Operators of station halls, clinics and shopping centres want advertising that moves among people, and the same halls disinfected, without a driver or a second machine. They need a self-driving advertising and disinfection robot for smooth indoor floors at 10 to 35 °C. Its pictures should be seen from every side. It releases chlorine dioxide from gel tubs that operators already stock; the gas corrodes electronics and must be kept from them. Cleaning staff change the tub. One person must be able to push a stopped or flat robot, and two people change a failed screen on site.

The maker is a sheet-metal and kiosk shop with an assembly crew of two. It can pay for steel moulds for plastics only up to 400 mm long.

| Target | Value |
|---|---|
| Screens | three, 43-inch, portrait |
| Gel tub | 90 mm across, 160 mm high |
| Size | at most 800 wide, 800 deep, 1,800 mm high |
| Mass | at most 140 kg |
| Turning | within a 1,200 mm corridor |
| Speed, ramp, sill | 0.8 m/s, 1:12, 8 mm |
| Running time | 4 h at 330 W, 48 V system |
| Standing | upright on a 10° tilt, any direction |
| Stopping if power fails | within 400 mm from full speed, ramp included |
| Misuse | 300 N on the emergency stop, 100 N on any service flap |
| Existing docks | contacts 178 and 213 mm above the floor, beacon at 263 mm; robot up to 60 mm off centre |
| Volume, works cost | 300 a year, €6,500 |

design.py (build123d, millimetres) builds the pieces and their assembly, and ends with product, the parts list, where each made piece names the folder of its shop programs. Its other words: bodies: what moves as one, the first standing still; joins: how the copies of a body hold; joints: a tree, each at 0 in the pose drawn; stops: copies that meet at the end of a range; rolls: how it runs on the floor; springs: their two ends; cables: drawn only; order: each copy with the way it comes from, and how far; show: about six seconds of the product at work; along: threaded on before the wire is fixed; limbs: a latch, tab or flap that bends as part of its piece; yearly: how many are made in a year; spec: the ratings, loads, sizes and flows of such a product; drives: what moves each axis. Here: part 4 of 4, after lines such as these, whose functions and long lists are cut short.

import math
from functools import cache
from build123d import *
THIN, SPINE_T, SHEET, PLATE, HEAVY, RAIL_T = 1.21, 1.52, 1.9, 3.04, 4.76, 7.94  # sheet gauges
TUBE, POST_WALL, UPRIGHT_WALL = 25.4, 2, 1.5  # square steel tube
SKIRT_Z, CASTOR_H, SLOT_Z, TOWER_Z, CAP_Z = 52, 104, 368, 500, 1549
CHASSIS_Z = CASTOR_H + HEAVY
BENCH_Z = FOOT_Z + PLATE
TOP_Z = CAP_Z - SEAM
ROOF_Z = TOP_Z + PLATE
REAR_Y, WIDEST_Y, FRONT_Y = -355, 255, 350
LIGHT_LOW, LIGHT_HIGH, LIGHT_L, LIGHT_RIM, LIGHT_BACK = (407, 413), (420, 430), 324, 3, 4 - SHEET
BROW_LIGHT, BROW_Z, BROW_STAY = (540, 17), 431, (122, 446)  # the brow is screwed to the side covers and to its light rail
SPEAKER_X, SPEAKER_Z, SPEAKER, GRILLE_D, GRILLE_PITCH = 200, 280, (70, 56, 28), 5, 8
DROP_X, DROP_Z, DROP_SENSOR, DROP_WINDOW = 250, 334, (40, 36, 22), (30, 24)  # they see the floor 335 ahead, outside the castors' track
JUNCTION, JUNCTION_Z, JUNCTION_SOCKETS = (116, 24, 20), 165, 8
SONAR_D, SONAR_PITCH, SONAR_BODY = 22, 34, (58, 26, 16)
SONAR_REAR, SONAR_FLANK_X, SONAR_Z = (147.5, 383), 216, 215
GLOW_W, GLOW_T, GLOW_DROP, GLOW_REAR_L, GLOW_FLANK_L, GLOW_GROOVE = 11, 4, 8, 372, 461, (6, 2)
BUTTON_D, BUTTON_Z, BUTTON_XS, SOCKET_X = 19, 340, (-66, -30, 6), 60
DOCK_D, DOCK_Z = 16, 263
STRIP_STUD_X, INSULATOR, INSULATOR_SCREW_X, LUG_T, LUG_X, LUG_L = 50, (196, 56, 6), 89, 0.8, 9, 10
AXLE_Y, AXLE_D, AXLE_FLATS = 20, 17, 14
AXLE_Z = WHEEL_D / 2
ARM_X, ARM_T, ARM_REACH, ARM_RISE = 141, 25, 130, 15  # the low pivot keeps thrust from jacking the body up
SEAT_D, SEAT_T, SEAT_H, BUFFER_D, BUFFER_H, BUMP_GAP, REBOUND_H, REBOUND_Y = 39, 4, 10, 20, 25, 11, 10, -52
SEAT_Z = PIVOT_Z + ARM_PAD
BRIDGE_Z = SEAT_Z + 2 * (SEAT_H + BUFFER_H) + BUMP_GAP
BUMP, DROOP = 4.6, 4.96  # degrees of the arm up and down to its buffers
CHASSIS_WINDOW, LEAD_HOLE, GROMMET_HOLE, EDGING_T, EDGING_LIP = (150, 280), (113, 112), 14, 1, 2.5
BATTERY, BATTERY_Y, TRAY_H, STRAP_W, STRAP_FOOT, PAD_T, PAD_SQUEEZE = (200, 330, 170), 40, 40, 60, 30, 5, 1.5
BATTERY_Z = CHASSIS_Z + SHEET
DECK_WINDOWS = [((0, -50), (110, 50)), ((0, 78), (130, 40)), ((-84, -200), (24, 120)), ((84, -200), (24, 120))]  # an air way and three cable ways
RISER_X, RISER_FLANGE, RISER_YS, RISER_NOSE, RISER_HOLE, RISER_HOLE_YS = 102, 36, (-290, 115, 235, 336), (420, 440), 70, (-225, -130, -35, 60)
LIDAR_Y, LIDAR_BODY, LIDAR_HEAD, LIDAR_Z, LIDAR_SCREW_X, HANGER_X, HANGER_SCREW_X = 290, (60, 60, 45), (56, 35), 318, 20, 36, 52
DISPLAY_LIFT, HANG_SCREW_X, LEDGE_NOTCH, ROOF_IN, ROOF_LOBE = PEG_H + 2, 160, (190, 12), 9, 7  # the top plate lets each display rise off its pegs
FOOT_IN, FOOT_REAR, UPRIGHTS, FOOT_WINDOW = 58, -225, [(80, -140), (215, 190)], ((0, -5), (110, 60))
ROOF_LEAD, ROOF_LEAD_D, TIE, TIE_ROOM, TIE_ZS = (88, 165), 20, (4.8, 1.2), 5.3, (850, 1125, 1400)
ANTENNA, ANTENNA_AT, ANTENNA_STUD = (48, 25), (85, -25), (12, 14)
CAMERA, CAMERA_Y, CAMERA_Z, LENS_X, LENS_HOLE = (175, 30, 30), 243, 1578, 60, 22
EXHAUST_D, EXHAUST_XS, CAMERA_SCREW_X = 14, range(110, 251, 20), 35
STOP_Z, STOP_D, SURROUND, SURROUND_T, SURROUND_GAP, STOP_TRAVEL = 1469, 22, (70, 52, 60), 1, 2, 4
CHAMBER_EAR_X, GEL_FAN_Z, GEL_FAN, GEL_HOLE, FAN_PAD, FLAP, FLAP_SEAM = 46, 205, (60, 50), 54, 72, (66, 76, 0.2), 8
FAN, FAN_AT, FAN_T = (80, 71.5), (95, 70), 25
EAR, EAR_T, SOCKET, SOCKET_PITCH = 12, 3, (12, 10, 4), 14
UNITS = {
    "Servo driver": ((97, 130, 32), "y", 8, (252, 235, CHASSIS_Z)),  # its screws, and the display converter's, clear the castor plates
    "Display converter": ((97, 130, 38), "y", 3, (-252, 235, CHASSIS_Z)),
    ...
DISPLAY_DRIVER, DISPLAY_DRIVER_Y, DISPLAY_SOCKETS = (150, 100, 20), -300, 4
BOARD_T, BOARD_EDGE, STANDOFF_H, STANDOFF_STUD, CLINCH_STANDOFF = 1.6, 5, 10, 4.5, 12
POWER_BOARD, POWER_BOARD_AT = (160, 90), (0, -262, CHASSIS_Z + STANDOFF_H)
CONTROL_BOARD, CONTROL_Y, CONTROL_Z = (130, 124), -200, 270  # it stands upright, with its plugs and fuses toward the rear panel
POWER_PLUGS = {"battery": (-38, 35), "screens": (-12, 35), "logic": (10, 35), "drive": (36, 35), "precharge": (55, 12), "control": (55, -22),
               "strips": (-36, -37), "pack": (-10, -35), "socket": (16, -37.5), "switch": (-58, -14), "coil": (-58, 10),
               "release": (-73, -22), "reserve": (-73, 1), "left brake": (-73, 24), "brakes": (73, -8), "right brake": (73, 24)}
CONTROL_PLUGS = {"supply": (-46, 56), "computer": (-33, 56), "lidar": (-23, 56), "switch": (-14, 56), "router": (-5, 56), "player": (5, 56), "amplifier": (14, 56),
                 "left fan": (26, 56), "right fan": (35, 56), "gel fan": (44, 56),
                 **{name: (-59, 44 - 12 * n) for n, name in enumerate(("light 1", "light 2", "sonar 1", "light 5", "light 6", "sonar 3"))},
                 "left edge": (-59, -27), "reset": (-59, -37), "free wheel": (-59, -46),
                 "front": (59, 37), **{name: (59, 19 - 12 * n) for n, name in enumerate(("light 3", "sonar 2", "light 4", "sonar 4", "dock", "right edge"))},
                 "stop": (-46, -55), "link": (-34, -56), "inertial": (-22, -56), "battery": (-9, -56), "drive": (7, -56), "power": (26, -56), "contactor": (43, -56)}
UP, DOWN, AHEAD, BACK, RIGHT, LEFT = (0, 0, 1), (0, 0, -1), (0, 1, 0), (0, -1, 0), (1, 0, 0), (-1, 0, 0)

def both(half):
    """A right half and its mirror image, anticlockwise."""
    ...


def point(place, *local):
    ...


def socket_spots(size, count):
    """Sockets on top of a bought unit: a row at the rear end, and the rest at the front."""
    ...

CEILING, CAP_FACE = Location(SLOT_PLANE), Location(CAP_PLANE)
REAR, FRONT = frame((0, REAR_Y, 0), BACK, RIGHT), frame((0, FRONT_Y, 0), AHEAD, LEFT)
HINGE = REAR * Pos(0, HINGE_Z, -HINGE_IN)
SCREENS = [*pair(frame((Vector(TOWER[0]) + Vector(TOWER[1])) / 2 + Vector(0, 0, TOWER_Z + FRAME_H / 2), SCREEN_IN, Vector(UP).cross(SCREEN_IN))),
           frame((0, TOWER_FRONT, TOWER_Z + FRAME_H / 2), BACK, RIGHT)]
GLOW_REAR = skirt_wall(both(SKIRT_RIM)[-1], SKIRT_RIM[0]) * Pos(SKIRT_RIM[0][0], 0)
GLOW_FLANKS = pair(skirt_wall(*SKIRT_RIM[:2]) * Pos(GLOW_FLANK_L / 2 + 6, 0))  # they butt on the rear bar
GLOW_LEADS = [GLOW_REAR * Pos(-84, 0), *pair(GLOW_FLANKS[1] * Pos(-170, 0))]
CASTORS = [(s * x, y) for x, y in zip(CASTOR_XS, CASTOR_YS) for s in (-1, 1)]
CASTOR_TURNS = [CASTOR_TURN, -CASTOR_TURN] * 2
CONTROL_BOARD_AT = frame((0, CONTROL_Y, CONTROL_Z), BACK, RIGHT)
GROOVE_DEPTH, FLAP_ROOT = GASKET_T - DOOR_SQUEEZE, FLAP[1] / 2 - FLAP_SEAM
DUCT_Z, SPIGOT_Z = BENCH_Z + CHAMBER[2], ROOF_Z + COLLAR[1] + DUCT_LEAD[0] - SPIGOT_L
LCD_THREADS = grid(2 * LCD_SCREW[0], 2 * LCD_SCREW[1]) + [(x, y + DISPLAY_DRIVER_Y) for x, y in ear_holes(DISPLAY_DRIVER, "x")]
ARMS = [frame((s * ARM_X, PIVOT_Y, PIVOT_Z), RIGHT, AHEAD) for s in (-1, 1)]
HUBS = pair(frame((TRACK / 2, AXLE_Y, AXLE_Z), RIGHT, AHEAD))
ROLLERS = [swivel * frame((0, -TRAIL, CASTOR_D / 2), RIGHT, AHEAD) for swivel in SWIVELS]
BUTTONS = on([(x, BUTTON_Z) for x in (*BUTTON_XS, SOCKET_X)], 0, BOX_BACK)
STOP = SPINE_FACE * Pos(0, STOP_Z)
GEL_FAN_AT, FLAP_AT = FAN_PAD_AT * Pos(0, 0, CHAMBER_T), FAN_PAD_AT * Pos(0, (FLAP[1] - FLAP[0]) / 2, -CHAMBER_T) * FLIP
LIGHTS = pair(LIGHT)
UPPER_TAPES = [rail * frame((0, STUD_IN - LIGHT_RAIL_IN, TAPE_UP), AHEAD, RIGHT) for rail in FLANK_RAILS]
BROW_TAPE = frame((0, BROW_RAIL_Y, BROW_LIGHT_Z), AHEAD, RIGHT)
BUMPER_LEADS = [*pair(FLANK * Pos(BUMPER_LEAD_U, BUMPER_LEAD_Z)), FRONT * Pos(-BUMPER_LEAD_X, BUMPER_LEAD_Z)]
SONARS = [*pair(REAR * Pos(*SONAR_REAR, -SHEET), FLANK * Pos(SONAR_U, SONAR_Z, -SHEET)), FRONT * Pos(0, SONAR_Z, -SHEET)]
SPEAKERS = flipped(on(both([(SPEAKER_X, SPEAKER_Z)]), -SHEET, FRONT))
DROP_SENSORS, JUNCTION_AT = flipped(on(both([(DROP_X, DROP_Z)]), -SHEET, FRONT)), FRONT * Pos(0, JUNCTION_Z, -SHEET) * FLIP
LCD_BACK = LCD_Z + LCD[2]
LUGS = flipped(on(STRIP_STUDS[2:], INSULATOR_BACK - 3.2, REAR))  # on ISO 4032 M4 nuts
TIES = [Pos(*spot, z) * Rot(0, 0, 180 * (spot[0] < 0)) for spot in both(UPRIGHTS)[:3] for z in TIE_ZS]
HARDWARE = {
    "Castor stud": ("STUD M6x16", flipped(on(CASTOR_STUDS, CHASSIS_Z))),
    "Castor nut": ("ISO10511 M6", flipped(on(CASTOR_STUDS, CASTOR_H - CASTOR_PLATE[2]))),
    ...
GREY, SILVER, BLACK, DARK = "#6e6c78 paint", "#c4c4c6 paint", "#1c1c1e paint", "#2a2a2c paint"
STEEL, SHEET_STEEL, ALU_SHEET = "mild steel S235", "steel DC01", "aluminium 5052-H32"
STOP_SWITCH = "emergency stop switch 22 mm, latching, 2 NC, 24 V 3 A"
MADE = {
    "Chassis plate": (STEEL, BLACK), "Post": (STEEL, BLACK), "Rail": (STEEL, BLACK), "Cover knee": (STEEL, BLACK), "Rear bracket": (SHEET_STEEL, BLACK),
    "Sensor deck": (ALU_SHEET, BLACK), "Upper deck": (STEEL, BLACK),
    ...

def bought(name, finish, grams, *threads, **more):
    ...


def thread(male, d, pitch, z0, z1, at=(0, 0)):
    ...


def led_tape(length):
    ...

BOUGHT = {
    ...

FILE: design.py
    "Display peg": bought("tapered locating pin 12 x 12 on a thread M5 x 10", "stainless steel", 10, thread(True, 5, 0.8, 0, -10), material="stainless steel 303"),
    "Cap plug": bought("push-in blanking plug 9 x 6", "#2a2a2c plastic", 0.5, material="rubber"),
    "Computer": bought("fanless navigation computer 12 V 25 W", "black anodised aluminium", 900), "Inertial unit": bought("inertial measuring unit 5 V 0.2 W", "red anodised aluminium", 25),
    "Media player": bought("media player with three HDMI outputs 12 V 10 W", "black plastic", 350), "Network switch": bought("gigabit network switch, 5 ports, 12 V 3 W", "#203a68 paint", 220),
    "Router": bought("Wi-Fi and 4G router 12 V 5 W", "white plastic", 200), "Amplifier": bought("audio amplifier 12 V 2 x 5 W", "aluminium", 110),
    "Standoff": bought("hexagon standoff M3 x 10, male-female", "brass", 2, thread(True, 3, 0.5, 0, -STANDOFF_STUD), thread(False, 3, 0.5, STANDOFF_H, STANDOFF_H - 7)),
    "Rear LED tape": led_tape(GLOW_REAR_L - 14), "Flank LED tape": led_tape(GLOW_FLANK_L - 14), "Upper LED tape": led_tape(LIGHT_L - 24), "Brow LED tape": led_tape(BROW_LIGHT[0] - 20),
    "Lidar": bought("single-line lidar 270 degrees 25 m, Ethernet, 12 V 4 W", "black plastic", 250, *[thread(False, 4, 0.7, 0, 8, at) for at in both([(LIDAR_SCREW_X, 0)])]),
    "Weld nut": bought("DIN 929 weld nut M8", BLACK, 6, thread(False, 8, 1.25, 0, 6.5), material=STEEL),
    "Speaker": bought("boxed loudspeaker 4 ohm 5 W", "black plastic", 110),
    "Corner bumper": bought("rubber safety edge 22 x 5 with NC switch, 130 mm", "black rubber", 18, material="rubber"),
    "Front bumper": bought("rubber safety edge 22 x 5 with NC switch, 628 mm", "black rubber", 80, material="rubber"),
    "Ultrasonic sensor": bought("dual-head ultrasonic sensor 5 V 0.1 W", "#b4b4b6 plastic", 35),
    "Latching button": bought("latching metal push button 19 mm, two changeover poles, 48 V 2 A", "stainless steel", 25, thread(True, BUTTON_D, 1, 0, -32)),
    "Reset button": bought("momentary metal push button 19 mm, 24 V 2 A", "stainless steel", 25, thread(True, BUTTON_D, 1, 0, -32)),
    "Charge socket": bought("keyed charging socket 19 mm, 60 V 10 A", "chrome", 20, thread(True, BUTTON_D, 1, 0, -24)),
    "Hinge spacer": bought("nylon spacer 6.2 x 10 x 10", "black plastic", 0.5, material="PA6"),
    "Button nut": bought("panel nut M19 x 1", "chrome", 4, thread(False, BUTTON_D, 1, 0, 3)),
    "Docking sensor": bought("infrared docking receiver M14, 5 V 0.1 W", "#3a3a3c plastic", 20, thread(True, DOCK_D - 2, 1, 0, -36)),
    "Sensor nut": bought("panel nut M14 x 1", "chrome", 4, thread(False, DOCK_D - 2, 1, 0, 4)),
    "Contact stud": bought("brass weld stud M4 x 22", "brass", 2, thread(True, 4, 0.7, 2, 22), material="brass C260"),
    "Glass tape": bought("double-sided acrylic foam tape 1 mm, laid as a frame", "black plastic", 45, material="foam"),
    "Cover glass": bought("toughened cover glass 574 x 996 x 3, black border", "#050506 plastic", 4290, material="glass"),
    "LCD foam": bought("self-adhesive foam strip 8 x 7, laid as a frame", "dark grey foam", 12, material="foam"),
    "LCD module": bought("43 inch 1080p LCD module with LED backlight 24 V 60 W", "black plastic", 6300, *[thread(False, 4, 0.7, LCD_BACK, LCD_BACK - 6, at) for at in LCD_THREADS]),
    "Display driver": bought("HDMI to LVDS display driver 24 V 3 W, with a dimmable 2.5 A backlight output", "zinc steel", 260),
    "Magnetic strip": bought("self-adhesive ferrite magnet strip 10 x 1.5 x 900", "black plastic", 50),
    "Spine lock": bought("captive key-operated screw lock 22 mm, M6", "chrome", 18, thread(True, 6, 1, -2.4, -9.5)),
    "Gel tub": bought("tub of chlorine dioxide gel, 60 days", "#e8e090 plastic", 900, material="HDPE"),
    "Thumb screw": bought("DIN 464 knurled thumb screw M4 x 12", "stainless steel", 7, thread(True, 4, 0.7, 0, -12)),
    "Gel fan": bought("fan 60 x 25, 12 V 1.5 W, speed controlled", "black plastic", 60), "Cooling fan": bought("fan 80 x 25, 12 V 3 W", "black plastic", 90),
    "Stereo camera": bought("stereo camera 30 m, USB 5 V 2 W", "black anodised aluminium", 160, *[thread(False, 4, 0.7, 0, 8, at) for at in both([(CAMERA_SCREW_X / 2, 0)])]),
    "Stop switch": bought(STOP_SWITCH, "black plastic", 35, thread(True, STOP_D, 1, 0, -20)), "Stop button": bought(STOP_SWITCH, "#f01010 plastic", 5),
    "Stop nut": bought("panel nut M22 x 1", "black plastic", 4, thread(False, STOP_D, 1, 0, 5)),
}
PAINTED_IN = {**dict.fromkeys(("Speaker stud", "Front stud"), "#55535f paint"), **dict.fromkeys(("Ceiling stud", "Sill pin", "Sill stud", "Hanger screw"), "blackened steel")}


def named(name, *numbers):
    return [f"{name}-{n}" for n in numbers]


def share(name, k=0, among=1, count=None):
    """The names of a piece's copies, or the k-th of several equal shares of them."""
    each = (count or len(HARDWARE[name][1])) // among
    return named(name, *range(k * each + 1, (k + 1) * each + 1))


def put(names, way=None, travel=60):
    step = {"put": [names] if isinstance(names, str) else names}
    return {**step, "from": list(way), "travel": travel} if way else step


def moved_in(name, *path):
    return {"put": [name], "path": [list(move) for move in path]}


def group(name, *steps):
    return {"group": name, "steps": list(steps)}


def joined(names, to, how):
    return [[name, to, how] for name in names]


def normal(place, sign=1):
    return tuple(Plane(place).z_dir * sign)


SIDES = (("left", 0, -1), ("right", 1, 1))
FIXED_HUB = [["Hub axle", "Hub stator", "Hub encoder", "Hub brake"], "Bearing inner ring"]
TURNING_HUB = [["Hub shell", "Hub cover", "Magnet ring", "Brake disc", "Hub seal", "Tyre"], "Bearing outer ring"]
COVERS, CATCHES = ("Left cover-1", "Right cover-1"), ["Catch magnet-1", "Switch box-1"]
RAILS = [*[(f"Flank light rail-{k + 1}", f"Upper LED tape-{k + 1}", UPPER_TAPES[k]) for k in range(2)], ("Brow light rail-1", "Brow LED tape-1", BROW_TAPE)]


def hub_parts(half, k):
    return [f"{name}-{k + 1}" for name in half[0]] + share(half[1], k, 2, 4)


def arm_steps(side, k, s):
    n, out = k + 1, (s, 0, 0)
    return [put(f"Pivot block-{n}", out, 80), group(f"{side} swing arm", put(f"Swing arm-{n}"), put(f"Pivot bush-{2 * n - 1}", LEFT, 20), put(f"Pivot bush-{2 * n}", RIGHT, 20)),
            put(f"@{side} swing arm", out), put(f"Shaft washer-{n}", out, 20), put(f"Shaft screw-{n}", out, 20)]


def drive_steps(side, k, s):
    n, out = k + 1, (240 * s, 0, 0)
    return [
        put(hub_parts(FIXED_HUB, k) + hub_parts(TURNING_HUB, k), DOWN, 200), put(f"Axle clamp-{n}", DOWN, 90), put(share("Clamp screw", k, 2), DOWN, 90),
        *[moved_in(name, (0, 0, 80), out) for name in (f"Spring seat-{2 * k + 1}", f"Bump buffer-{2 * k + 1}", f"Spring-{n}")],
        group(f"{side} bridge", put(f"Spring bridge-{n}"), put(f"Spring seat-{2 * k + 2}", DOWN, 130), put(f"Bump buffer-{2 * k + 2}", DOWN, 130)),
        *[moved_in(name, (0, 0, 110), out) for name in (f"@{side} bridge", *share("Bridge screw", k, 2))], put(share("Bridge nut", k, 2), DOWN, 50)]


def cover_steps(side, k, s):
    inward = normal(LIGHTS[k], -1)
    return [
        group(f"{side} cover", put(COVERS[k]), put(share("Lap nut", k, 2), BACK, 20), moved_in(f"{side.title()} diffuser-1", Vector(inward) * 5, (0, 0, 60)),
              put(f"Ultrasonic sensor-{k + 3}", inward), put(f"Corner bumper-{k + 1}", (s, 0, 0))),
        put(f"@{side} cover", (s, 0, 0), 250), moved_in(f"Sill nut-{k + 1}", (0, 0, -20), (-70 * s, 0, 0), (0, 200, 0)), put(share("Cover screw", k, 2), BACK, 20)]


def display_steps(k):
    n, inward, out = k + 1, normal(SCREENS[k]), normal(SCREENS[k], -1)
    return [
        group(f"display {n}", put(f"Display tray-{n}"), put(share("Tray stud", k, 3), out, 20), put(f"Bezel-{n}", out),
              put(f"Glass tape-{n}", out), put(f"Cover glass-{n}", out), put(f"LCD foam-{n}", inward, 80), put(f"LCD module-{n}", inward, 80), put(share("Display clamp", k, 3, 6), inward), put(share("Clamp nut", k, 3), inward),
              put(share("LCD screw", k, 3), inward), put(f"Display driver-{n}", inward), put(share("Driver screw", k, 3), inward)),
        moved_in(f"@display {n}", (0, 0, DISPLAY_LIFT), Vector(out) * 200), put(share("Upper display screw", k, 3), UP, 20)]


def units_on(z):
    return [f"{name}-1" for name, (*_, at) in UNITS.items() if at[2] == z]


ORDER = [
    *[group(f"{side} bracket", put(f"Rear bracket-{k + 1}"), put(share("Bracket nut", k, 2) + share("Panel nut", k, 2), AHEAD, 20)) for side, k, _ in SIDES],
    group("chassis", put("Chassis plate-1"), put(share("Castor stud"), UP, 20), put(share("Post", count=6) + share("Cover knee", count=4), UP), put(share("Rail", count=2), UP),
          put("@left bracket", BACK), put("@right bracket", BACK)),
    put("@chassis"), put(share("Grommet", count=2), UP, 20), put(share("Rebound buffer", count=2), UP, 30), put(share("Buffer nut"), DOWN, 20),
    group("suspension", put("Pivot shaft-1"), *[step for side in SIDES for step in arm_steps(*side)], put(share("Shaft set screw"), DOWN, 20)),
    moved_in("@suspension", (0, 0, -10), (0, 33, 0), (0, 0, -150)), put(share("Block screw"), UP, 30),
    *[step for side in SIDES for step in drive_steps(*side)],
    *[put([f"Castor {part}-{n}" for part in ("plate", "fork", "wheel")], DOWN, 30) for n in range(1, 5)], put(share("Castor nut"), DOWN, 12),
    group("skirt", put("Skirt-1"), put(share("Skirt boss", count=6), UP, 120), put("Rear LED tape-1", normal(GLOW_REAR)), put("Rear light bar-1", normal(GLOW_REAR)),
          *[put(f"Flank {part}-{k + 1}", normal(GLOW_FLANKS[k])) for k in range(2) for part in ("LED tape", "light bar")]),
    put("@skirt", DOWN, 170), put(share("Skirt screw"), UP, 30),
    put(units_on(CHASSIS_Z), UP, 270), put(share("Chassis screw"), UP, 20), put(share("Standoff", count=4), UP, 20), put("Power board-1", UP, 260), put(share("Board screw", 0, 2), UP, 20),
    put("Battery tray-1", UP, 270), put(share("Tray screw"), UP, 20),
    group("lidar", put("Lidar hanger-1"), put(share("Hanger nut"), DOWN, 20), put("Lidar-1", UP), put(share("Lidar screw"), DOWN, 20)),
    group("control", put("Board bracket-1"), put(share("Clinch standoff"), AHEAD, 20)),
    group("wall", put("Slot wall-1"), put(share("Wall nut"), normal(CEILING, -1), 20)),
    group("deck", put("Sensor deck-1"), put(share("Deck nut"), DOWN, 20), put(share("Sill pin") + share("Sill stud") + share("Board bracket stud"), UP, 20),
          put([*share("Slide pin", count=2), "Front edging-1", *share("Side edging", count=2)], UP, 20), put("@control", DOWN), put(share("Board bracket nut"), DOWN, 20),
          put("@lidar", DOWN), put(share("Hanger screw"), UP, 20), put(units_on(SLOT_Z), UP), put(share("Deck screw"), UP, 20), put("@wall", UP), put(share("Wall screw"), UP, 20)),
    put("@deck", UP, 200),
    group("ceiling", put("Slot ceiling-1"), put(share("Ceiling stud"), normal(CEILING, -1), 20)), put("@ceiling", normal(CEILING), 80), put(share("Ceiling screw"), normal(CEILING), 20),
    group("brow rail", put("Brow light rail-1"), put(share("Brow standoff"), BACK, 20)), put(["@brow rail", *share("Flank light rail", count=2)], normal(CEILING), 80),
    *[step for side, k, _ in SIDES for step in (group(f"{side} riser", put(f"{side.title()} riser-1"), put(share("Weld nut", 1 - k, 2, 8), DOWN, 20)), put(f"@{side} riser", UP, 140))],
    put(share("Riser screw"), UP, 30), put(share("Ceiling nut"), normal(CEILING), 20),
    group("upper deck", put("Upper deck-1"), put(share("Upper deck nut"), DOWN, 20), put(share("Post pin"), UP, 40)), put("@upper deck", UP), put("Shoulder-1", UP, 110),
    put(share("Display peg", 0, 2, 12), UP, 20),
    group("tower frame", put("Tower foot-1"), put(share("Foot nut"), DOWN, 20), put(share("Upright", count=4), UP), put("Tower head-1", UP), put(share("Head nut"), DOWN, 20), put("Foot edging-1", UP, 20)),
    put("@tower frame", UP), *[put(name, UP, 280) for name in share("Tower screw")],
    # What may need changing goes in from outside, with the base's covers still off
    put("Control board-1", BACK, 220), put(share("Board screw", 1, 2), BACK, 200),
    group("electronics", put("Electronics tray-1"), put(share("Computer stud"), DOWN, 20), put("Computer-1", UP), put(share("Computer nut"), UP, 20)),
    put("@electronics", BACK, 280), put(share("Slide screw"), UP, 170), *[put(strip, normal(place)) for _, strip, place in RAILS],
    group("gel unit", put("Chamber floor-1"), put("Chamber wall-1", UP), put("Gel flap-1", BACK, 130), put("Fan pad-1", AHEAD), put("Chamber frame-1", BACK), put("Chamber roof-1", UP), put("Gas duct-1", UP),
          put("Duct spigot-1", UP), put(share("Chamber insert", 0, 2), BACK, 20), put(share("Chamber insert", 1, 2), AHEAD, 20), put("Gel fan-1", AHEAD), put(share("Gel fan screw"), AHEAD, 40)),
    moved_in("@gel unit", (0, 0, 3), (0, -320, 0)), put(units_on(BENCH_Z), UP), put(share("Foot screw") + share("Chamber screw"), UP, 280),
    put(share("Corner post", count=2) + share("Spine trim", count=2), UP), put(share("Magnetic strip", count=2), BACK),
    # The tower is finished and wired while its three faces are open; then each display is hung and screwed by itself
    group("top plate", put("Top plate-1"), put(share("Roof nut") + share("Tray nut"), DOWN, 20), put(share("Roof grommet", count=2) + share("Antenna", count=2) + share("Display peg", 1, 2, 12), UP, 20),
          put(share("Antenna nut", count=2), DOWN, 20)),
    put("@top plate", UP), put(share("Head screw") + share("Port screw"), UP, 20),
    group("plenum", put("Plenum-1"), put("Duct seal-1", DOWN, 20)), put("@plenum", UP), put(share("Plenum screw"), DOWN, 20), put(share("Cooling fan", count=2), UP), put(share("Fan screw"), UP, 40),
    group("camera", put("Camera bracket-1"), put("Stereo camera-1", AHEAD), put(share("Camera screw"), BACK, 20)), put("@camera", UP), put(share("Roof screw"), UP, 20),
    group("stop", put("Stop bracket-1"), put(share("Tab nut"), DOWN, 20), put("Stop tab-1", BACK), put("Stop surround-1", BACK), put(["Stop switch-1", "Stop button-1"], BACK), put("Stop nut-1", AHEAD)),
    put("@stop", BACK, 80), put(share("Tab screw"), UP, 30), {"put": share("Cable tie", count=len(TIES)), "in_place": "tied"},
    *[step for k in range(3) for step in display_steps(k)],
    *[step for side in SIDES for step in cover_steps(*side)],
    group("brow", put("Brow-1"), moved_in("Brow diffuser-1", (0, -5, 0), (0, 0, 60))), put("@brow", AHEAD), put(share("Brow screw"), AHEAD, 20),
    group("switch box", put("Switch box-1"), put(share("Latching button", count=2) + ["Reset button-1", "Charge socket-1"], BACK, 80), put(share("Button nut", count=4), AHEAD),
          put(share("Panel screw"), BACK),  # they go in through the open hatch once the panel is on
          group("hatch", put("Hatch-1"), put(share("Hatch hinge", count=2) + ["Catch magnet-1"], AHEAD)), put("@hatch", BACK),
          put(share("Hinge spacer", count=2), BACK), put("Hinge pin-1", LEFT, 35), put("Hinge pin-2", RIGHT, 35)),
    *[group(f"strip {n}", put(f"Charging strip-{n}"), put(named("Contact stud", n, 5 - n), AHEAD, 30)) for n in (1, 2)],
    group("rear panel", put("Rear panel-1"), put(share("Panel insert"), AHEAD, 20), put(named("Ultrasonic sensor", 1, 2), AHEAD), put("Docking sensor-1", BACK), put("Sensor nut-1", AHEAD),
          put("Insulator-1", AHEAD), put(share("Insulator screw"), AHEAD, 20), put("@strip 1", BACK), put("@strip 2", BACK), put(share("Strip nut"), AHEAD, 20),
          put(share("Ring terminal", count=2), AHEAD, 20), put(share("Strip locknut"), AHEAD, 20), put("@switch box", AHEAD), put(share("Box screw"), AHEAD, 20)),
    put("@rear panel", BACK, 100),
    put("Hood-1", BACK, 120), group("lock bracket", put("Lock bracket-1"), put("Lock nut-1", AHEAD, 20)), moved_in("@lock bracket", (0, 0, 40), (0, -80, 0)), put(share("Lock bracket screw"), UP, 20),
    group("cap", put("Cap-1"), put(share("Rear cap boss", count=2) + share("Front cap boss", count=2), DOWN, 80), put("Inlay-1", normal(CAP_FACE)), put("Vent gasket-1", DOWN, 80)),
    put("@cap", UP, 80), put(share("Cap screw"), UP, 80), put(share("Cap plug", count=4), UP, 20),
    moved_in("Gel tub-1", (0, 0, 25), (0, -280, 0)), group("gel door", put("Gel door-1"), put("Door gasket-1", AHEAD)),
    *[moved_in(name, (0, -20, 0), (0, 0, 80), (0, -150, 0)) for name in ("@gel door", *share("Thumb screw", count=4))],
    group("spine", put("Spine-1"), put("Spine lock-1", BACK, 20), put("Lock clip-1", LEFT, 40)), put("@spine", BACK),
    group("strap", put("Battery strap-1"), put(share("Battery pad", count=2), DOWN, 190)), group("battery", put("Battery-1"), put("@strap", UP, 190)),
    put("@battery", AHEAD, 520), put(share("Strap screw"), UP, 20),
    group("front cover", put("Front cover-1"), put(share("Speaker stud") + share("Front stud"), AHEAD, 20),
          put([*share("Speaker", count=2), *share("Drop sensor", count=2), "Front junction-1"], BACK), put(share("Speaker nut") + share("Front nut"), BACK, 20),
          put("Ultrasonic sensor-5", BACK), put("Front bumper-1", AHEAD)),
    put("@front cover", AHEAD), put(share("Front screw"), AHEAD, 20),
]

JOINS = [
    # MIG fillet welds of chassis and tower frame; TIG-welded hinges; projection-welded nuts; discharge-welded studs
    *joined(share("Post", count=6), "Chassis plate-1", "weld"), *joined(named("Post", 1, 3, 5), "Rail-1", "weld"), *joined(named("Post", 2, 4, 6), "Rail-2", "weld"),
    *joined(share("Cover knee", count=4), "Chassis plate-1", "weld"), *[[f"Rear bracket-{n}", f"Post-{n}", "weld"] for n in (1, 2)], *joined(share("Hatch hinge", count=2), "Hatch-1", "weld"),
    *joined(share("Upright", count=4), "Tower foot-1", "weld"), *joined(share("Upright", count=4), "Tower head-1", "weld"),
    *joined(share("Weld nut", 0, 2, 8), "Right riser-1", "weld"), *joined(share("Weld nut", 1, 2, 8), "Left riser-1", "weld"),
    *[join for n in (1, 2) for join in joined(named("Contact stud", n, 5 - n), f"Charging strip-{n}", "weld")],
    # Pressed in: bushes, pins and self-clinching parts. The knurled inserts are melted in
    *[join for _, k, _ in SIDES for join in joined(share("Pivot bush", k, 2, 4), f"Swing arm-{k + 1}", "press") + joined(share("Lap nut", k, 2), COVERS[k], "press")],
    *joined(share("Ceiling stud"), "Slot ceiling-1", "press"), *joined(share("Wall nut"), "Slot wall-1", "press"), *joined(share("Brow standoff"), "Brow light rail-1", "press"),
    *joined(share("Speaker stud") + share("Front stud"), "Front cover-1", "press"), *joined(share("Hanger nut"), "Lidar hanger-1", "press"),
    *[join for k in range(3) for join in joined(share("Tray stud", k, 3), f"Display tray-{k + 1}", "press")],
    *joined(share("Panel insert"), "Rear panel-1", "press"), *joined(share("Chamber insert", 0, 2), "Chamber frame-1", "press"), *joined(share("Chamber insert", 1, 2), "Fan pad-1", "press"),
    *joined(share("Castor stud"), "Chassis plate-1", "press"), *joined(share("Upper deck nut"), "Upper deck-1", "press"),
    *joined(share("Deck nut") + share("Sill pin") + share("Sill stud") + share("Board bracket stud"), "Sensor deck-1", "press"),
    *joined(share("Foot nut"), "Tower foot-1", "press"), *joined(share("Head nut"), "Tower head-1", "press"), *joined(share("Roof nut") + share("Tray nut"), "Top plate-1", "press"),
    *[join for k in range(2) for join in joined(share("Bracket nut", k, 2) + share("Panel nut", k, 2), f"Rear bracket-{k + 1}", "press")],
    *[[f"Hinge pin-{n}", f"Hatch hinge-{n}", "press"] for n in (1, 2)], *joined(share("Tab nut"), "Stop bracket-1", "press"),
    *joined(share("Post pin"), "Upper deck-1", "press"), ["Lock nut-1", "Lock bracket-1", "press"],
    *joined(share("Clinch standoff"), "Board bracket-1", "press"), *joined(share("Computer stud"), "Electronics tray-1", "press"), *joined(share("Cap plug", count=4), "Cap-1", "press"),
    # Bonded: bosses by solvent cement, the magnet and the bezels by epoxy; lights, sensors, glass, inlay, foam and strips by tape or sealant
    *joined(share("Skirt boss", count=6) + share("Flank light bar", count=2) + share("Flank LED tape", count=2) + ["Rear light bar-1", "Rear LED tape-1"], "Skirt-1", "glue"),
    *joined(share("Rear cap boss", count=2) + share("Front cap boss", count=2) + ["Inlay-1"], "Cap-1", "glue"),
    *[join for side, k, _ in SIDES for join in joined([f"{side.title()} diffuser-1", f"Ultrasonic sensor-{k + 3}", f"Corner bumper-{k + 1}"], COVERS[k], "glue")
      + [[f"Magnetic strip-{k + 1}", f"Spine trim-{k + 1}", "glue"], ["Spine-1", f"Magnetic strip-{k + 1}", "magnet"]]],
    *joined(named("Ultrasonic sensor", 1, 2), "Rear panel-1", "glue"), *joined(["Ultrasonic sensor-5", "Front bumper-1"], "Front cover-1", "glue"),
    ["Brow diffuser-1", "Brow-1", "glue"], *[[strip, rail, "glue"] for rail, strip, _ in RAILS], *joined(share("Battery pad", count=2), "Battery strap-1", "glue"),
    *[[f"Glass tape-{n}", f"{other}-{n}", "glue"] for n in (1, 2, 3) for other in ("Display tray", "Cover glass")],
    *[[f"{other}-{n}", f"Display tray-{n}", "glue"] for n in (1, 2, 3) for other in ("Bezel", "LCD foam")],
    ["Catch magnet-1", "Hatch-1", "glue"], ["Vent gasket-1", "Cap-1", "glue"],
    # The gel chamber and its duct are welded with hot air, the flap with a hot bar
    *joined(["Chamber floor-1", "Chamber frame-1", "Chamber roof-1", "Fan pad-1", "Gel flap-1"], "Chamber wall-1", "weld"), *joined(["Chamber floor-1", "Chamber roof-1"], "Chamber frame-1", "weld"),
    *joined(["Chamber roof-1", "Duct spigot-1"], "Gas duct-1", "weld"), ["Gel tub-1", "Chamber floor-1", "rests"],
    *[[f"Cable tie-{k + 1}", f"Upright-{k // len(TIE_ZS) + 1}", "tie"] for k in range(len(TIES))],
]

BODIES, JOINTS = {"frame": ["Chassis plate-1"]}, []
for side, k, s in SIDES:
    BODIES[f"{side} arm"] = [f"Swing arm-{k + 1}", *share("Pivot bush", k, 2, 4), f"Axle clamp-{k + 1}", f"Spring seat-{2 * k + 1}", f"Bump buffer-{2 * k + 1}",
                             *share("Clamp screw", k, 2), *hub_parts(FIXED_HUB, k)]
    BODIES[f"{side} wheel"] = hub_parts(TURNING_HUB, k)
    JOINTS += [{"name": f"{side} suspension", "type": "hinge", "on": "frame", "moves": f"{side} arm", "at": ARMS[k].position, "axis": RIGHT, "range": [-BUMP, DROOP]},
               {"name": f"{side} wheel", "type": "hinge", "on": f"{side} arm", "moves": f"{side} wheel", "at": HUBS[k].position, "axis": LEFT}]
for k in range(4):
    BODIES[f"castor {k + 1} fork"], BODIES[f"castor {k + 1} wheel"] = [f"Castor fork-{k + 1}"], [f"Castor wheel-{k + 1}"]
    JOINTS += [{"name": f"castor {k + 1} swivel", "type": "hinge", "on": "frame", "moves": f"castor {k + 1} fork", "at": [*CASTORS[k], CASTOR_H - 11], "axis": UP},
               {"name": f"castor {k + 1} roll", "type": "hinge", "on": f"castor {k + 1} fork", "moves": f"castor {k + 1} wheel", "at": ROLLERS[k].position, "axis": normal(ROLLERS[k], -1)}]
BODIES["hatch"], BODIES["stop button"] = ["Hatch-1", *share("Hatch hinge", count=2), *share("Hinge spacer", count=2), *share("Hinge pin"), CATCHES[0]], ["Stop button-1"]
JOINTS += [{"name": "hatch", "type": "hinge", "on": "frame", "moves": "hatch", "at": HINGE.position, "axis": RIGHT, "range": [0, 90], "holds_by": CATCHES},
           {"name": "stop", "type": "slide", "on": "frame", "moves": "stop button", "at": STOP.position, "axis": AHEAD, "range": [0, STOP_TRAVEL], "holds_by": ["Stop switch-1", "Stop button-1"]}]


# ================================================================ Wiring

def cable(d, colour, start, *moves, first="frame"):
    """Straight runs and bends of 3.5 diameters. A move is a height, an (x, y) to run level to, or a point; after the first two kinds the end is entered plumb."""
    points = [Vector(start)]
    for before, move in zip((start, *moves), moves):
        last = points[-1]
        if isinstance(move, Vector):
            plumb = move is moves[-1] and not isinstance(before, Vector) and math.dist(tuple(move)[:2], tuple(last)[:2]) > 1
            points += [Vector(move.X, move.Y, last.Z)] * plumb + [move]
        else:
            points.append(Vector(*move, last.Z) if isinstance(move, tuple) else Vector(last.X, last.Y, move))
    ways = [(b - a).normalized() for a, b in zip(points, points[1:])]
    through = [(points[0], ways[0])]
    for corner, come, go in zip(points[1:], ways, ways[1:]):
        reach = 3.5 * d * math.tan(math.radians(come.get_angle(go)) / 2)
        through += [(corner - come * reach, come), (corner + go * reach, go)]
    through.append((points[-1], ways[-1]))
    return {"d": d, "finish": f"{colour} plastic", "through": [[first if k < 2 else "frame", list(at), list(way)] for k, (at, way) in enumerate(through)]}


def socket(name, k):
    size, _, count, at = UNITS[name]
    return Vector(at) + Vector(*socket_spots(size, count)[k], size[2] + SOCKET[2])

def power(name, x=0):
    return Vector(POWER_BOARD_AT) + Vector(POWER_PLUGS[name]) + Vector(x, 0, BOARD_T)


def control(name):
    return point(CONTROL_BOARD_AT, *CONTROL_PLUGS[name], BOARD_T)


def lane(n):
    """The leads reach the control board in lanes that lie one behind the other."""
    return CONTROL_Y - 30 - 5 * n


def into(name, n):
    plug = control(name)
    return [Vector(plug.X, lane(n), plug.Z), plug]


def plumb_to(name, n, x):
    """Up or down at x to the height of a plug of the control board, and along a lane into it."""
    return [(x, lane(n)), control(name).Z, *into(name, n)]


def down_to(name, n, x=None):
    """Down through the tower's foot, back over the computer, and down through the deck beside the control board."""
    plug = control(name)
    return [(plug.X, FOOT_WAY - 23), DECK_LANE + 20 + 5 * n, *plumb_to(name, n, x or math.copysign(WAY_XS[0], plug.X))]


def lead(place, out, *local):
    """A point on a piece, and one so far out from it along the piece's z."""
    return [point(place, *local), point(place * Pos(0, 0, out), *local)]


def unit_lead(place, size, count, k, out):
    return lead(place, out, *socket_spots(size, count)[k], size[2] + SOCKET[2])


def driver_lead(screen, k, out):
    return unit_lead(SCREENS[screen] * Pos(0, DISPLAY_DRIVER_Y, LCD_BACK), DISPLAY_DRIVER, DISPLAY_SOCKETS, k, out)


def panel_lead(screen, k):
    """From a display driver over its edge into the back of the LCD."""
    x, y = socket_spots(DISPLAY_DRIVER, DISPLAY_SOCKETS)[k]
    return driver_lead(screen, k, 12) + lead(SCREENS[screen], DISPLAY_DRIVER[2] + SOCKET[2] + 12, x, y + DISPLAY_DRIVER_Y - 35, LCD_BACK)[::-1]


def display_loop(screen, k):
    """Up behind a display and down again, which lets it come 400 off the tower to be unplugged."""
    return [*driver_lead(screen, k, 20), DISPLAY_LOOP_Z, tuple(driver_lead(screen, k, 100)[1])[:2]]


def panel_loop(button, x, z):
    """From a button down, across the robot and back, which lets the rear panel come 250 off to be unplugged."""
    return [*lead(BUTTONS[button], -14.5, x, 0, -32), z, (LOOP_X, point(BUTTONS[button], 0, 0, -46.5).Y), (LOOP_X, LOOP_Y)]


def junction_lead(k, out):
    return unit_lead(JUNCTION_AT, JUNCTION, JUNCTION_SOCKETS, k, out)


def service_loop(k, y):
    """From the front junction in an S, which lets the cover come 290 forward to be unplugged."""
    return [*junction_lead(k, FRONT_Y - SHEET - JUNCTION[2] - SOCKET[2] - y), (170, y), JUNCTION_Z + 42, (44, y)]


def tape_lead(place, end):
    """From the end of an upper LED tape to beyond its rail."""
    return [point(place, end, 0, 1.5), point(place, end + math.copysign(22, end), 0, 1.5)]


def motor_lead(k, core, *moves):
    """Out of the hollow axle, in a slack loop under the chassis, and up through the grommet."""
    s, (d, colour, y, z) = 2 * k - 1, MOTOR_LEADS[core]
    return cable(d, colour, point(HUBS[k], 0, 0, -6) + Vector(0, y, z), (s * (90 + y), AXLE_Y + y),
                 Vector(s * (LEAD_HOLE[0] + y), LEAD_HOLE[1] - z, AXLE_Z - 7 + z), *moves, first=f"{SIDES[k][0]} arm")


MOTOR_LEADS = {"phases": (5, "orange", 0, -1.9), "encoder": (3.5, "green", 0, 2.6), "brake": (2.5, "black", -2.9, 1)}  # and their places in the axle
BOARD_LANE, POWER_LANE, CROSS_LANE, SIGNAL_LANE, DECK_LANE, TOWER_LANE = 160, 296, 312, 334, 430, 600
TIE_X = UPRIGHTS[1][0] - (TUBE + TIE_ROOM) / 2
WAY_XS, FRONT_WAY, FOOT_WAY = [DECK_WINDOWS[3][0][0] + x for x in (-7, 0, 7)], DECK_WINDOWS[1][0][1], FOOT_WINDOW[0][1]
BATTERY_WAY, LOOP_X, LOOP_Y, DISPLAY_LOOP_Z = -135, 88, -305, 900
BATTERY_FACE, BATTERY_SOCKET_Z = BATTERY_Y + BATTERY[1] / 2 + 16, BATTERY_Z + BATTERY[2] - 40

# 48 V, 40 A  battery > main fuse > main contactor > power board. One pole of latching button 1 precharges the board through a PTC;
#             the other feeds the contactor's coil from the board, so that it closes only once the board is charged. The contactor's auxiliary contacts
#             then switch both converters on; until then the 770 ohm coil is the only load behind the 47 ohm, and gets 94 % of the pack's voltage.
# 48 V, 20 A  power board > drive contactor > servo driver > both hub motors (three phases each) and their encoders; CAN to the control board.
#             A relay and a PTC precharge the driver.
# 48 V, 1 A   both brakes, each from a plug of the power board. Through a diode each, the driver's brake output or latching button 2 (free wheel) lifts them.
#             The button has a fuse of its own on the pack's side of the main contactor, so it works with the robot off or stopped, and on the charger.
#             When the battery is flat, the release pack feeds the button through a diode of its own; a second diode, behind the button's fuse, keeps it from feeding the flat battery.
#             The power board charges the release pack from the battery's side of the main contactor, so that it doesn't load the precharge.
# 48 V, 10 A  charging socket and charging strips > an ideal diode each > 15 A fuse > battery, ahead of the main contactor: a flat or switched-off robot
#             charges, and the pack can't feed the strips. The controller reads the strips' voltage, and the pack's current and charge over CAN.
# 24 V, 14 A  display converter > a 5 A fuse each > three display drivers > LCD modules (a flat cable and a backlight lead each); HDMI from the media player.
# 12 V, 10 A  logic converter > six fuses on the control board > computer; lidar, network switch and router (> two antennas); media player and amplifier
#             (> two speakers); six LED tapes (a data line each); gel fan and two cooling fans (a MOSFET for each group); stop loop and regulator.
# 12 V stop   the stop switch's first contact and the NC pole of latching button 2 lie in series with the coils of drive contactor and precharge relay.
#             The second contact and the contactor's mirror contact tell the controller, which closes again only after a reset, and never if the contactor has stuck.
# 12 V edges  the three safety edges lie in series with the driver's safety input: it brakes with the motors at once, and then lets the robot only back off.
#             They are the last guard, at the 0.1 m/s to which lidar, camera, ultrasonic and drop sensors have slowed it 300 before any obstacle.
#  5 V, 1 A   regulator on the control board > five ultrasonic sensors, two drop sensors, docking sensor, inertial unit. USB from the computer > stereo camera.
# Input of the control board: the reset button.
# On both boards, leads share a type of plug only where exchanging them does no harm. The plugs at the cables' ends and at the LED tapes are left out
CABLES = [
    # Battery, main switch and charging
    cable(5, "red", (-72, BATTERY_FACE, BATTERY_SOCKET_Z), (-72, 280), socket("Main fuse", 2)),
    cable(5, "black", (-58, BATTERY_FACE, BATTERY_SOCKET_Z), (-58, 245), POWER_LANE - 8, (-58, BATTERY_WAY), BOARD_LANE + 20, power("battery", 3.6)),
    cable(3, "violet", (65, BATTERY_FACE, BATTERY_SOCKET_Z), (65, 232), SIGNAL_LANE - 6, (103, -60), *plumb_to("battery", 3, 103)),
    cable(5, "red", socket("Main fuse", 0), 232, (-185, 280), (-185, -105), socket("Main contactor", 2)),
    cable(5, "red", socket("Main contactor", 0), BOARD_LANE + 27, (-150, -222), power("battery", -3.6)),
    cable(4, "grey", *panel_loop(0, 0, 195), (POWER_PLUGS["switch"][0], LOOP_Y), power("switch")),
    cable(3, "grey", socket("Main contactor", 1), BOARD_LANE + 20, (-130, -260), power("coil")),
    cable(2.5, "grey", socket("Main contactor", 3) + Vector(2, 0, 0), BOARD_LANE + 33, (-120, -172), (14, -172), socket("Logic converter", 2)),
    cable(2.5, "grey", socket("Main contactor", 3) - Vector(2, 0, 0), 222, (-215, -60), (-238, 110), socket("Display converter", 2)),
    cable(6, "black", *lead(BUTTONS[3], -26, 0, 0, -24), 295, (150, -266), 186, (-26, -256), (-26, -299.5), power("socket")),
    *[cable(4, colour, *lead(LUGS[k], 16, LUG_X, 0, LUG_L), (LOOP_X, -312), (LOOP_X, -270), (power("strips", x).X, -270), power("strips", x))
      for k, colour, x in ((0, "red", 2.5), (1, "black", -2.5))],
    cable(4, "red", socket("Main fuse", 1), 240, (-157, 280), (-150, -180), (-100, -200), BOARD_LANE + 6, (-10, -262), power("pack")),
    cable(4, "grey", power("control"), BOARD_LANE, (control("power").X, lane(2)), *into("power", 2)),
    # Drives and brakes
    cable(5, "red", power("drive", 3.6), BOARD_LANE + 27, socket("Drive contactor", 0)),
    cable(2.5, "red", power("precharge"), BOARD_LANE + 20, (185, -200), socket("Drive contactor", 1)),
    cable(5, "red", socket("Drive contactor", 3), POWER_LANE - 40, (185, -60), (273, 120), socket("Servo driver", 4)),
    cable(5, "black", power("drive", -3.6), BOARD_LANE + 15, (44, BATTERY_WAY), POWER_LANE - 6, (44, 90), (245, 90), socket("Servo driver", 5)),
    cable(4, "grey", socket("Drive contactor", 2), control("contactor").Z, (130, lane(0)), *into("contactor", 0)),
    cable(3, "violet", socket("Servo driver", 6), SIGNAL_LANE + 12, (197, -60), *plumb_to("drive", 1, 112)),
    cable(3, "black", socket("Servo driver", 7), 245, (200, 220), (170, -60), (140, -195), BOARD_LANE, power("brakes")),
    cable(3, "grey", *panel_loop(1, -3, 204), (POWER_PLUGS["release"][0], LOOP_Y), power("release")),
    cable(3, "grey", socket("Release pack", 0), BOARD_LANE + 10, power("reserve")),
    motor_lead(0, "phases", CROSS_LANE + 8, (150, 120), socket("Servo driver", 0)),
    motor_lead(0, "encoder", CROSS_LANE, (231, 100), socket("Servo driver", 1)),
    motor_lead(1, "phases", 215, (245, 125), socket("Servo driver", 2)),
    motor_lead(1, "encoder", 225, (259, 110), socket("Servo driver", 3)),
    *[motor_lead(k, "brake", POWER_LANE - 9, (s * 80, BATTERY_WAY), BOARD_LANE - 5, power(f"{side} brake")) for side, k, s in SIDES],
    # Converters and displays
    cable(6, "black", power("screens"), BOARD_LANE + 10, (-44, BATTERY_WAY), POWER_LANE, (-44, 125), (-266, 125), socket("Display converter", 0)),
    cable(3.5, "black", power("logic"), BOARD_LANE + 20, socket("Logic converter", 0)),
    cable(5, "black", socket("Logic converter", 1), BOARD_LANE + 34, *plumb_to("supply", 0, -WAY_XS[1])),
    cable(6, "black", socket("Display converter", 1), SIGNAL_LANE, (-44, FRONT_WAY + 10), DECK_LANE + 35, (-44, FOOT_WAY + 20), TOWER_LANE - 35, socket("Display fuse", 3)),
    *[cable(5, "black", *display_loop(k, 0), z, socket("Display fuse", n)) for k, z, n in ((0, TOWER_LANE + 45, 2), (1, TOWER_LANE + 20, 1), (2, TOWER_LANE + 37, 0))],
    *[cable(5, "blue", *display_loop(k, 1), TOWER_LANE + 6 * k, socket("Media player", n)) for k, n in ((0, 1), (1, 4), (2, 3))],
    *[cable(d, colour, *panel_lead(k, n)) for k in range(3) for n, d, colour in ((2, 2, "white"), (3, 3, "red"))],
    # Computers, radio and sound
    cable(4, "black", socket("Computer", 0), DECK_LANE + 6, *plumb_to("computer", 1, -WAY_XS[0])),
    cable(3, "grey", socket("Computer", 1), DECK_LANE + 14, *plumb_to("link", 5, -WAY_XS[2])),
    cable(3, "grey", socket("Inertial unit", 0), DECK_LANE + 16, *plumb_to("inertial", 4, WAY_XS[2])),
    cable(3, "black", (-23, LIDAR_Y - LIDAR_BODY[1] / 2, SIGNAL_LANE), (-23, FRONT_WAY), DECK_LANE + 12, *plumb_to("lidar", 2, -WAY_XS[0])),
    cable(5, "yellow", (-14, LIDAR_Y - LIDAR_BODY[1] / 2, SIGNAL_LANE), (-14, FRONT_WAY), DECK_LANE + 8, socket("Computer", 2)),
    cable(5, "yellow", socket("Computer", 3), DECK_LANE + 14, (14, FOOT_WAY - 5), TOWER_LANE - 26, (-143, 20), socket("Network switch", 2)),
    cable(5, "yellow", socket("Network switch", 3), TOWER_LANE - 42, socket("Media player", 0)),
    cable(5, "yellow", socket("Network switch", 0), TOWER_LANE - 20, (-171, 120), (143, 120), socket("Router", 1)),
    *[cable(3, "black", start, z, *down_to(name, n)) for start, z, name, n in (
        (socket("Network switch", 1), TOWER_LANE - 12, "switch", 3), (socket("Router", 0), TOWER_LANE - 22, "router", 4),
        (socket("Media player", 2), TOWER_LANE - 45, "player", 4), (socket("Amplifier", 1), TOWER_LANE + 25, "amplifier", 3))],
    cable(3, "grey", socket("Media player", 5), TOWER_LANE - 45, socket("Amplifier", 0)),
    cable(4, "grey", *service_loop(2, 282), CROSS_LANE - 12, (44, FRONT_WAY + 10), DECK_LANE + 35, (44, FOOT_WAY + 20), TOWER_LANE - 35, (50, 150), socket("Amplifier", 2)),
    # Up the tower, tied to the uprights
    cable(4, "black", (-70, CAMERA_Y, CAMERA_Z), (-70, 215), (3 - ROOF_LEAD[0], ROOF_LEAD[1] + 3), TOP_Z - 50, (-TIE_X, 194), TOWER_LANE + 30, (44, FOOT_WAY - 5), DECK_LANE + 6, socket("Computer", 4)),
    *[cable(4, "black", (s * (ROOF_LEAD[0] + 3), FAN_AT[1] + FAN[0] / 2, ROOF_Z + FAN_T / 2), (s * (ROOF_LEAD[0] + 3), ROOF_LEAD[1] - 3), TOP_Z - 40, (s * TIE_X, 184), TOWER_LANE + 20,
            *down_to(f"{side} fan", 2 - k)) for side, k, s in SIDES],
    *[cable(3, "black", (s * ANTENNA_AT[0], ANTENNA_AT[1], ROOF_Z - ANTENNA_STUD[1]), TOP_Z - 65 + 5 * s, (TIE_X - 40, 193 - 3 * s), (TIE_X, 193 - 3 * s), TOWER_LANE - 5 + 5 * s, socket("Router", 2 + k))
      for _, k, s in SIDES],
    cable(4, "black", *lead(GEL_FAN_AT * Pos(-GEL_FAN[0] / 2, 0, FAN_T / 2) * Rot(0, -90, 0), 15, 0, 0, 0), *down_to("gel fan", 0)),
    cable(4, "yellow", *lead(STOP, -45, 0, 0, -45), (64, -145), DUCT_Z + 45, *down_to("stop", 1, -WAY_XS[2])),
    # Lights
    cable(3, "white", *tape_lead(BROW_TAPE, 10 - BROW_LIGHT[0] / 2), (-282, 300), (-130, RISER_HOLE_YS[3]), (-WAY_XS[1], RISER_HOLE_YS[3]), *plumb_to("light 1", 1, -WAY_XS[1])),
    *[cable(3, "white", *tape_lead(UPPER_TAPES[k], s * (LIGHT_L / 2 - 12)), (s * 170, lane(2)), *plumb_to(f"light {k + 2}", 2, s * WAY_XS[1])) for _, k, s in SIDES],
    *[cable(3, "white", *lead(GLOW_LEADS[k + 1], -25, 0, 0, 0), control(f"light {5 - k}").Z, (s * 130, lane(4 - 2 * k)), *into(f"light {5 - k}", 4 - 2 * k)) for _, k, s in SIDES],
    cable(3, "white", *lead(GLOW_LEADS[0], -25, 0, 0, 0), (-100, -300), *plumb_to("light 6", 3, -100)),
    # Sensors, safety edges and buttons. Each has a loop, so that its cover can be taken off before it is unplugged.
    *[cable(3, "grey", *lead(SONARS[k], -250, 0, 0, -SONAR_BODY[2]), DECK_LANE + 5, (s * SONAR_REAR[0], lane(3 - 3 * k)), *plumb_to(f"sonar {k + 1}", 3 - 3 * k, s * WAY_XS[1])) for _, k, s in SIDES],
    *[cable(3, "grey", *lead(SONARS[k + 2], -14, 0, 0, -SONAR_BODY[2]), SIGNAL_LANE + 20, (s * 235, -80), (s * 205, -80), *plumb_to(f"sonar {k + 3}", 4 - 2 * k, s * 145)) for _, k, s in SIDES],
    cable(3, "grey", *lead(REAR * Pos(0, DOCK_Z), -14, 0, 0, -36), (-LOOP_X, LOOP_Y), (-LOOP_X, -276), (WAY_XS[1], -276), *plumb_to("dock", 3, WAY_XS[1])),
    *[cable(3.5, "black", *lead(BUMPER_LEADS[k], -18, 0, 0, 0), CROSS_LANE - 7, (s * 305, 225), BOARD_LANE, (s * 305, 190), CROSS_LANE - 7, (s * 215, -60), *plumb_to(f"{side} edge", 4 - 2 * k, s * 157))
      for side, k, s in SIDES],
    *[cable(3, "grey", *panel_loop(n, x, control(name).Z), (-WAY_XS[1], LOOP_Y), (-WAY_XS[1], lane(4)), *into(name, 4)) for n, x, name in ((1, 3, "free wheel"), (2, 0, "reset"))],
    # The front cover's own leads meet in its junction box
    *[cable(3, "grey", *unit_lead(DROP_SENSORS[k], DROP_SENSOR, 1, 0, 16), *junction_lead(7 * k, 18)[::-1]) for k in range(2)],
    *[cable(3, "grey", *unit_lead(SPEAKERS[k], SPEAKER, 1, 0, 16), *junction_lead(1 + 5 * k, 24)[::-1]) for k in range(2)],
    cable(3, "grey", *lead(SONARS[4], -20, 0, 0, -SONAR_BODY[2]), *junction_lead(4, 12)[::-1]),
    cable(3.5, "black", *lead(BUMPER_LEADS[2], -42, 0, 0, 0), *junction_lead(5, 16)[::-1]),
    cable(4, "grey", *service_loop(3, 290), control("front").Z, (96, 190), (96, lane(3)), *into("front", 3)),
]

product = {
    "name": "Advertising and disinfection robot",
    "yearly": 300,
    "pieces": {**{name: {"folder": name.lower().replace(" ", "_"), "material": material, "finish": finish} for name, (material, finish) in MADE.items()}, **BOUGHT,
               **{name: {"bought": size, **({"finish": PAINTED_IN[name]} if name in PAINTED_IN else {})} for name, (size, _) in HARDWARE.items()}},
    "bodies": BODIES,
    "joins": JOINS,
    "joints": JOINTS,
    "stops": [*[stop for side, k, _ in SIDES for stop in ({"joint": f"{side} suspension", "at": -BUMP, "between": share("Bump buffer", k, 2, 4)},
                                                        {"joint": f"{side} suspension", "at": DROOP, "between": [f"Swing arm-{k + 1}", f"Rebound buffer-{k + 1}"]})],
              {"joint": "hatch", "at": 0, "between": CATCHES}, {"joint": "hatch", "at": 90, "between": ["Hatch hinge-1", "Rear panel-1"]}],
    "limbs": [{"name": "gel flap", "of": "Gel flap-1", "box": [[-FLAP[0], -FLAP[1], -1], [FLAP[0], FLAP_ROOT, 1]], "at": point(FLAP_AT, 0, FLAP_ROOT), "axis": LEFT, "range": [0, 15]}],
    "springs": [{"copy": f"Spring-{k + 1}", "from": [f"{side} arm", [s * ARM_X, AXLE_Y, SEAT_Z + SEAT_T]], "to": ["frame", [s * ARM_X, AXLE_Y, BRIDGE_Z - SEAT_T]]} for side, k, s in SIDES],
    # Direct drive: 0.8 m/s on a 170 mm wheel is 540 degrees a second
    "drives": [{"joint": f"{side} wheel", "by": [f"Hub stator-{k + 1}", f"Magnet ring-{k + 1}"], "rated": 8, "peak": 20, "speed": 540, "brake": True} for side, k, _ in SIDES],
    "rolls": {"along": AHEAD, "wheels": [*[[f"{side} wheel", f"Tyre-{k + 1}"] for side, k, _ in SIDES], *[[f"castor {n} roll", f"Castor wheel-{n}"] for n in range(1, 5)]]},
    "cables": CABLES,
    "order": ORDER,
    "show": [{"light": True, "seconds": 0.5}, {"move": {f"castor {k + 1} swivel": -turn for k, turn in enumerate(CASTOR_TURNS)}, "seconds": 0.8},
             {"move": {"roll": 700}, "seconds": 2}, {"move": {"left suspension": -BUMP}, "seconds": 0.4},
             {"move": {"left suspension": 0}, "seconds": 0.4}, {"move": {"roll": 0}, "seconds": 1.5},
             {"move": {"stop": STOP_TRAVEL}, "seconds": 0.3}, {"move": {"hatch": 90}, "seconds": 1}],
    "spec": {"size": [720, 710, 1615], "grams": 120000, "volts": 48, "watts": 330, "run_hours": 4,
             "loads": [{"joint": "hatch", "newtons": 100}, {"on": "Stop button-1", "newtons": 300, "way": AHEAD}]},
}
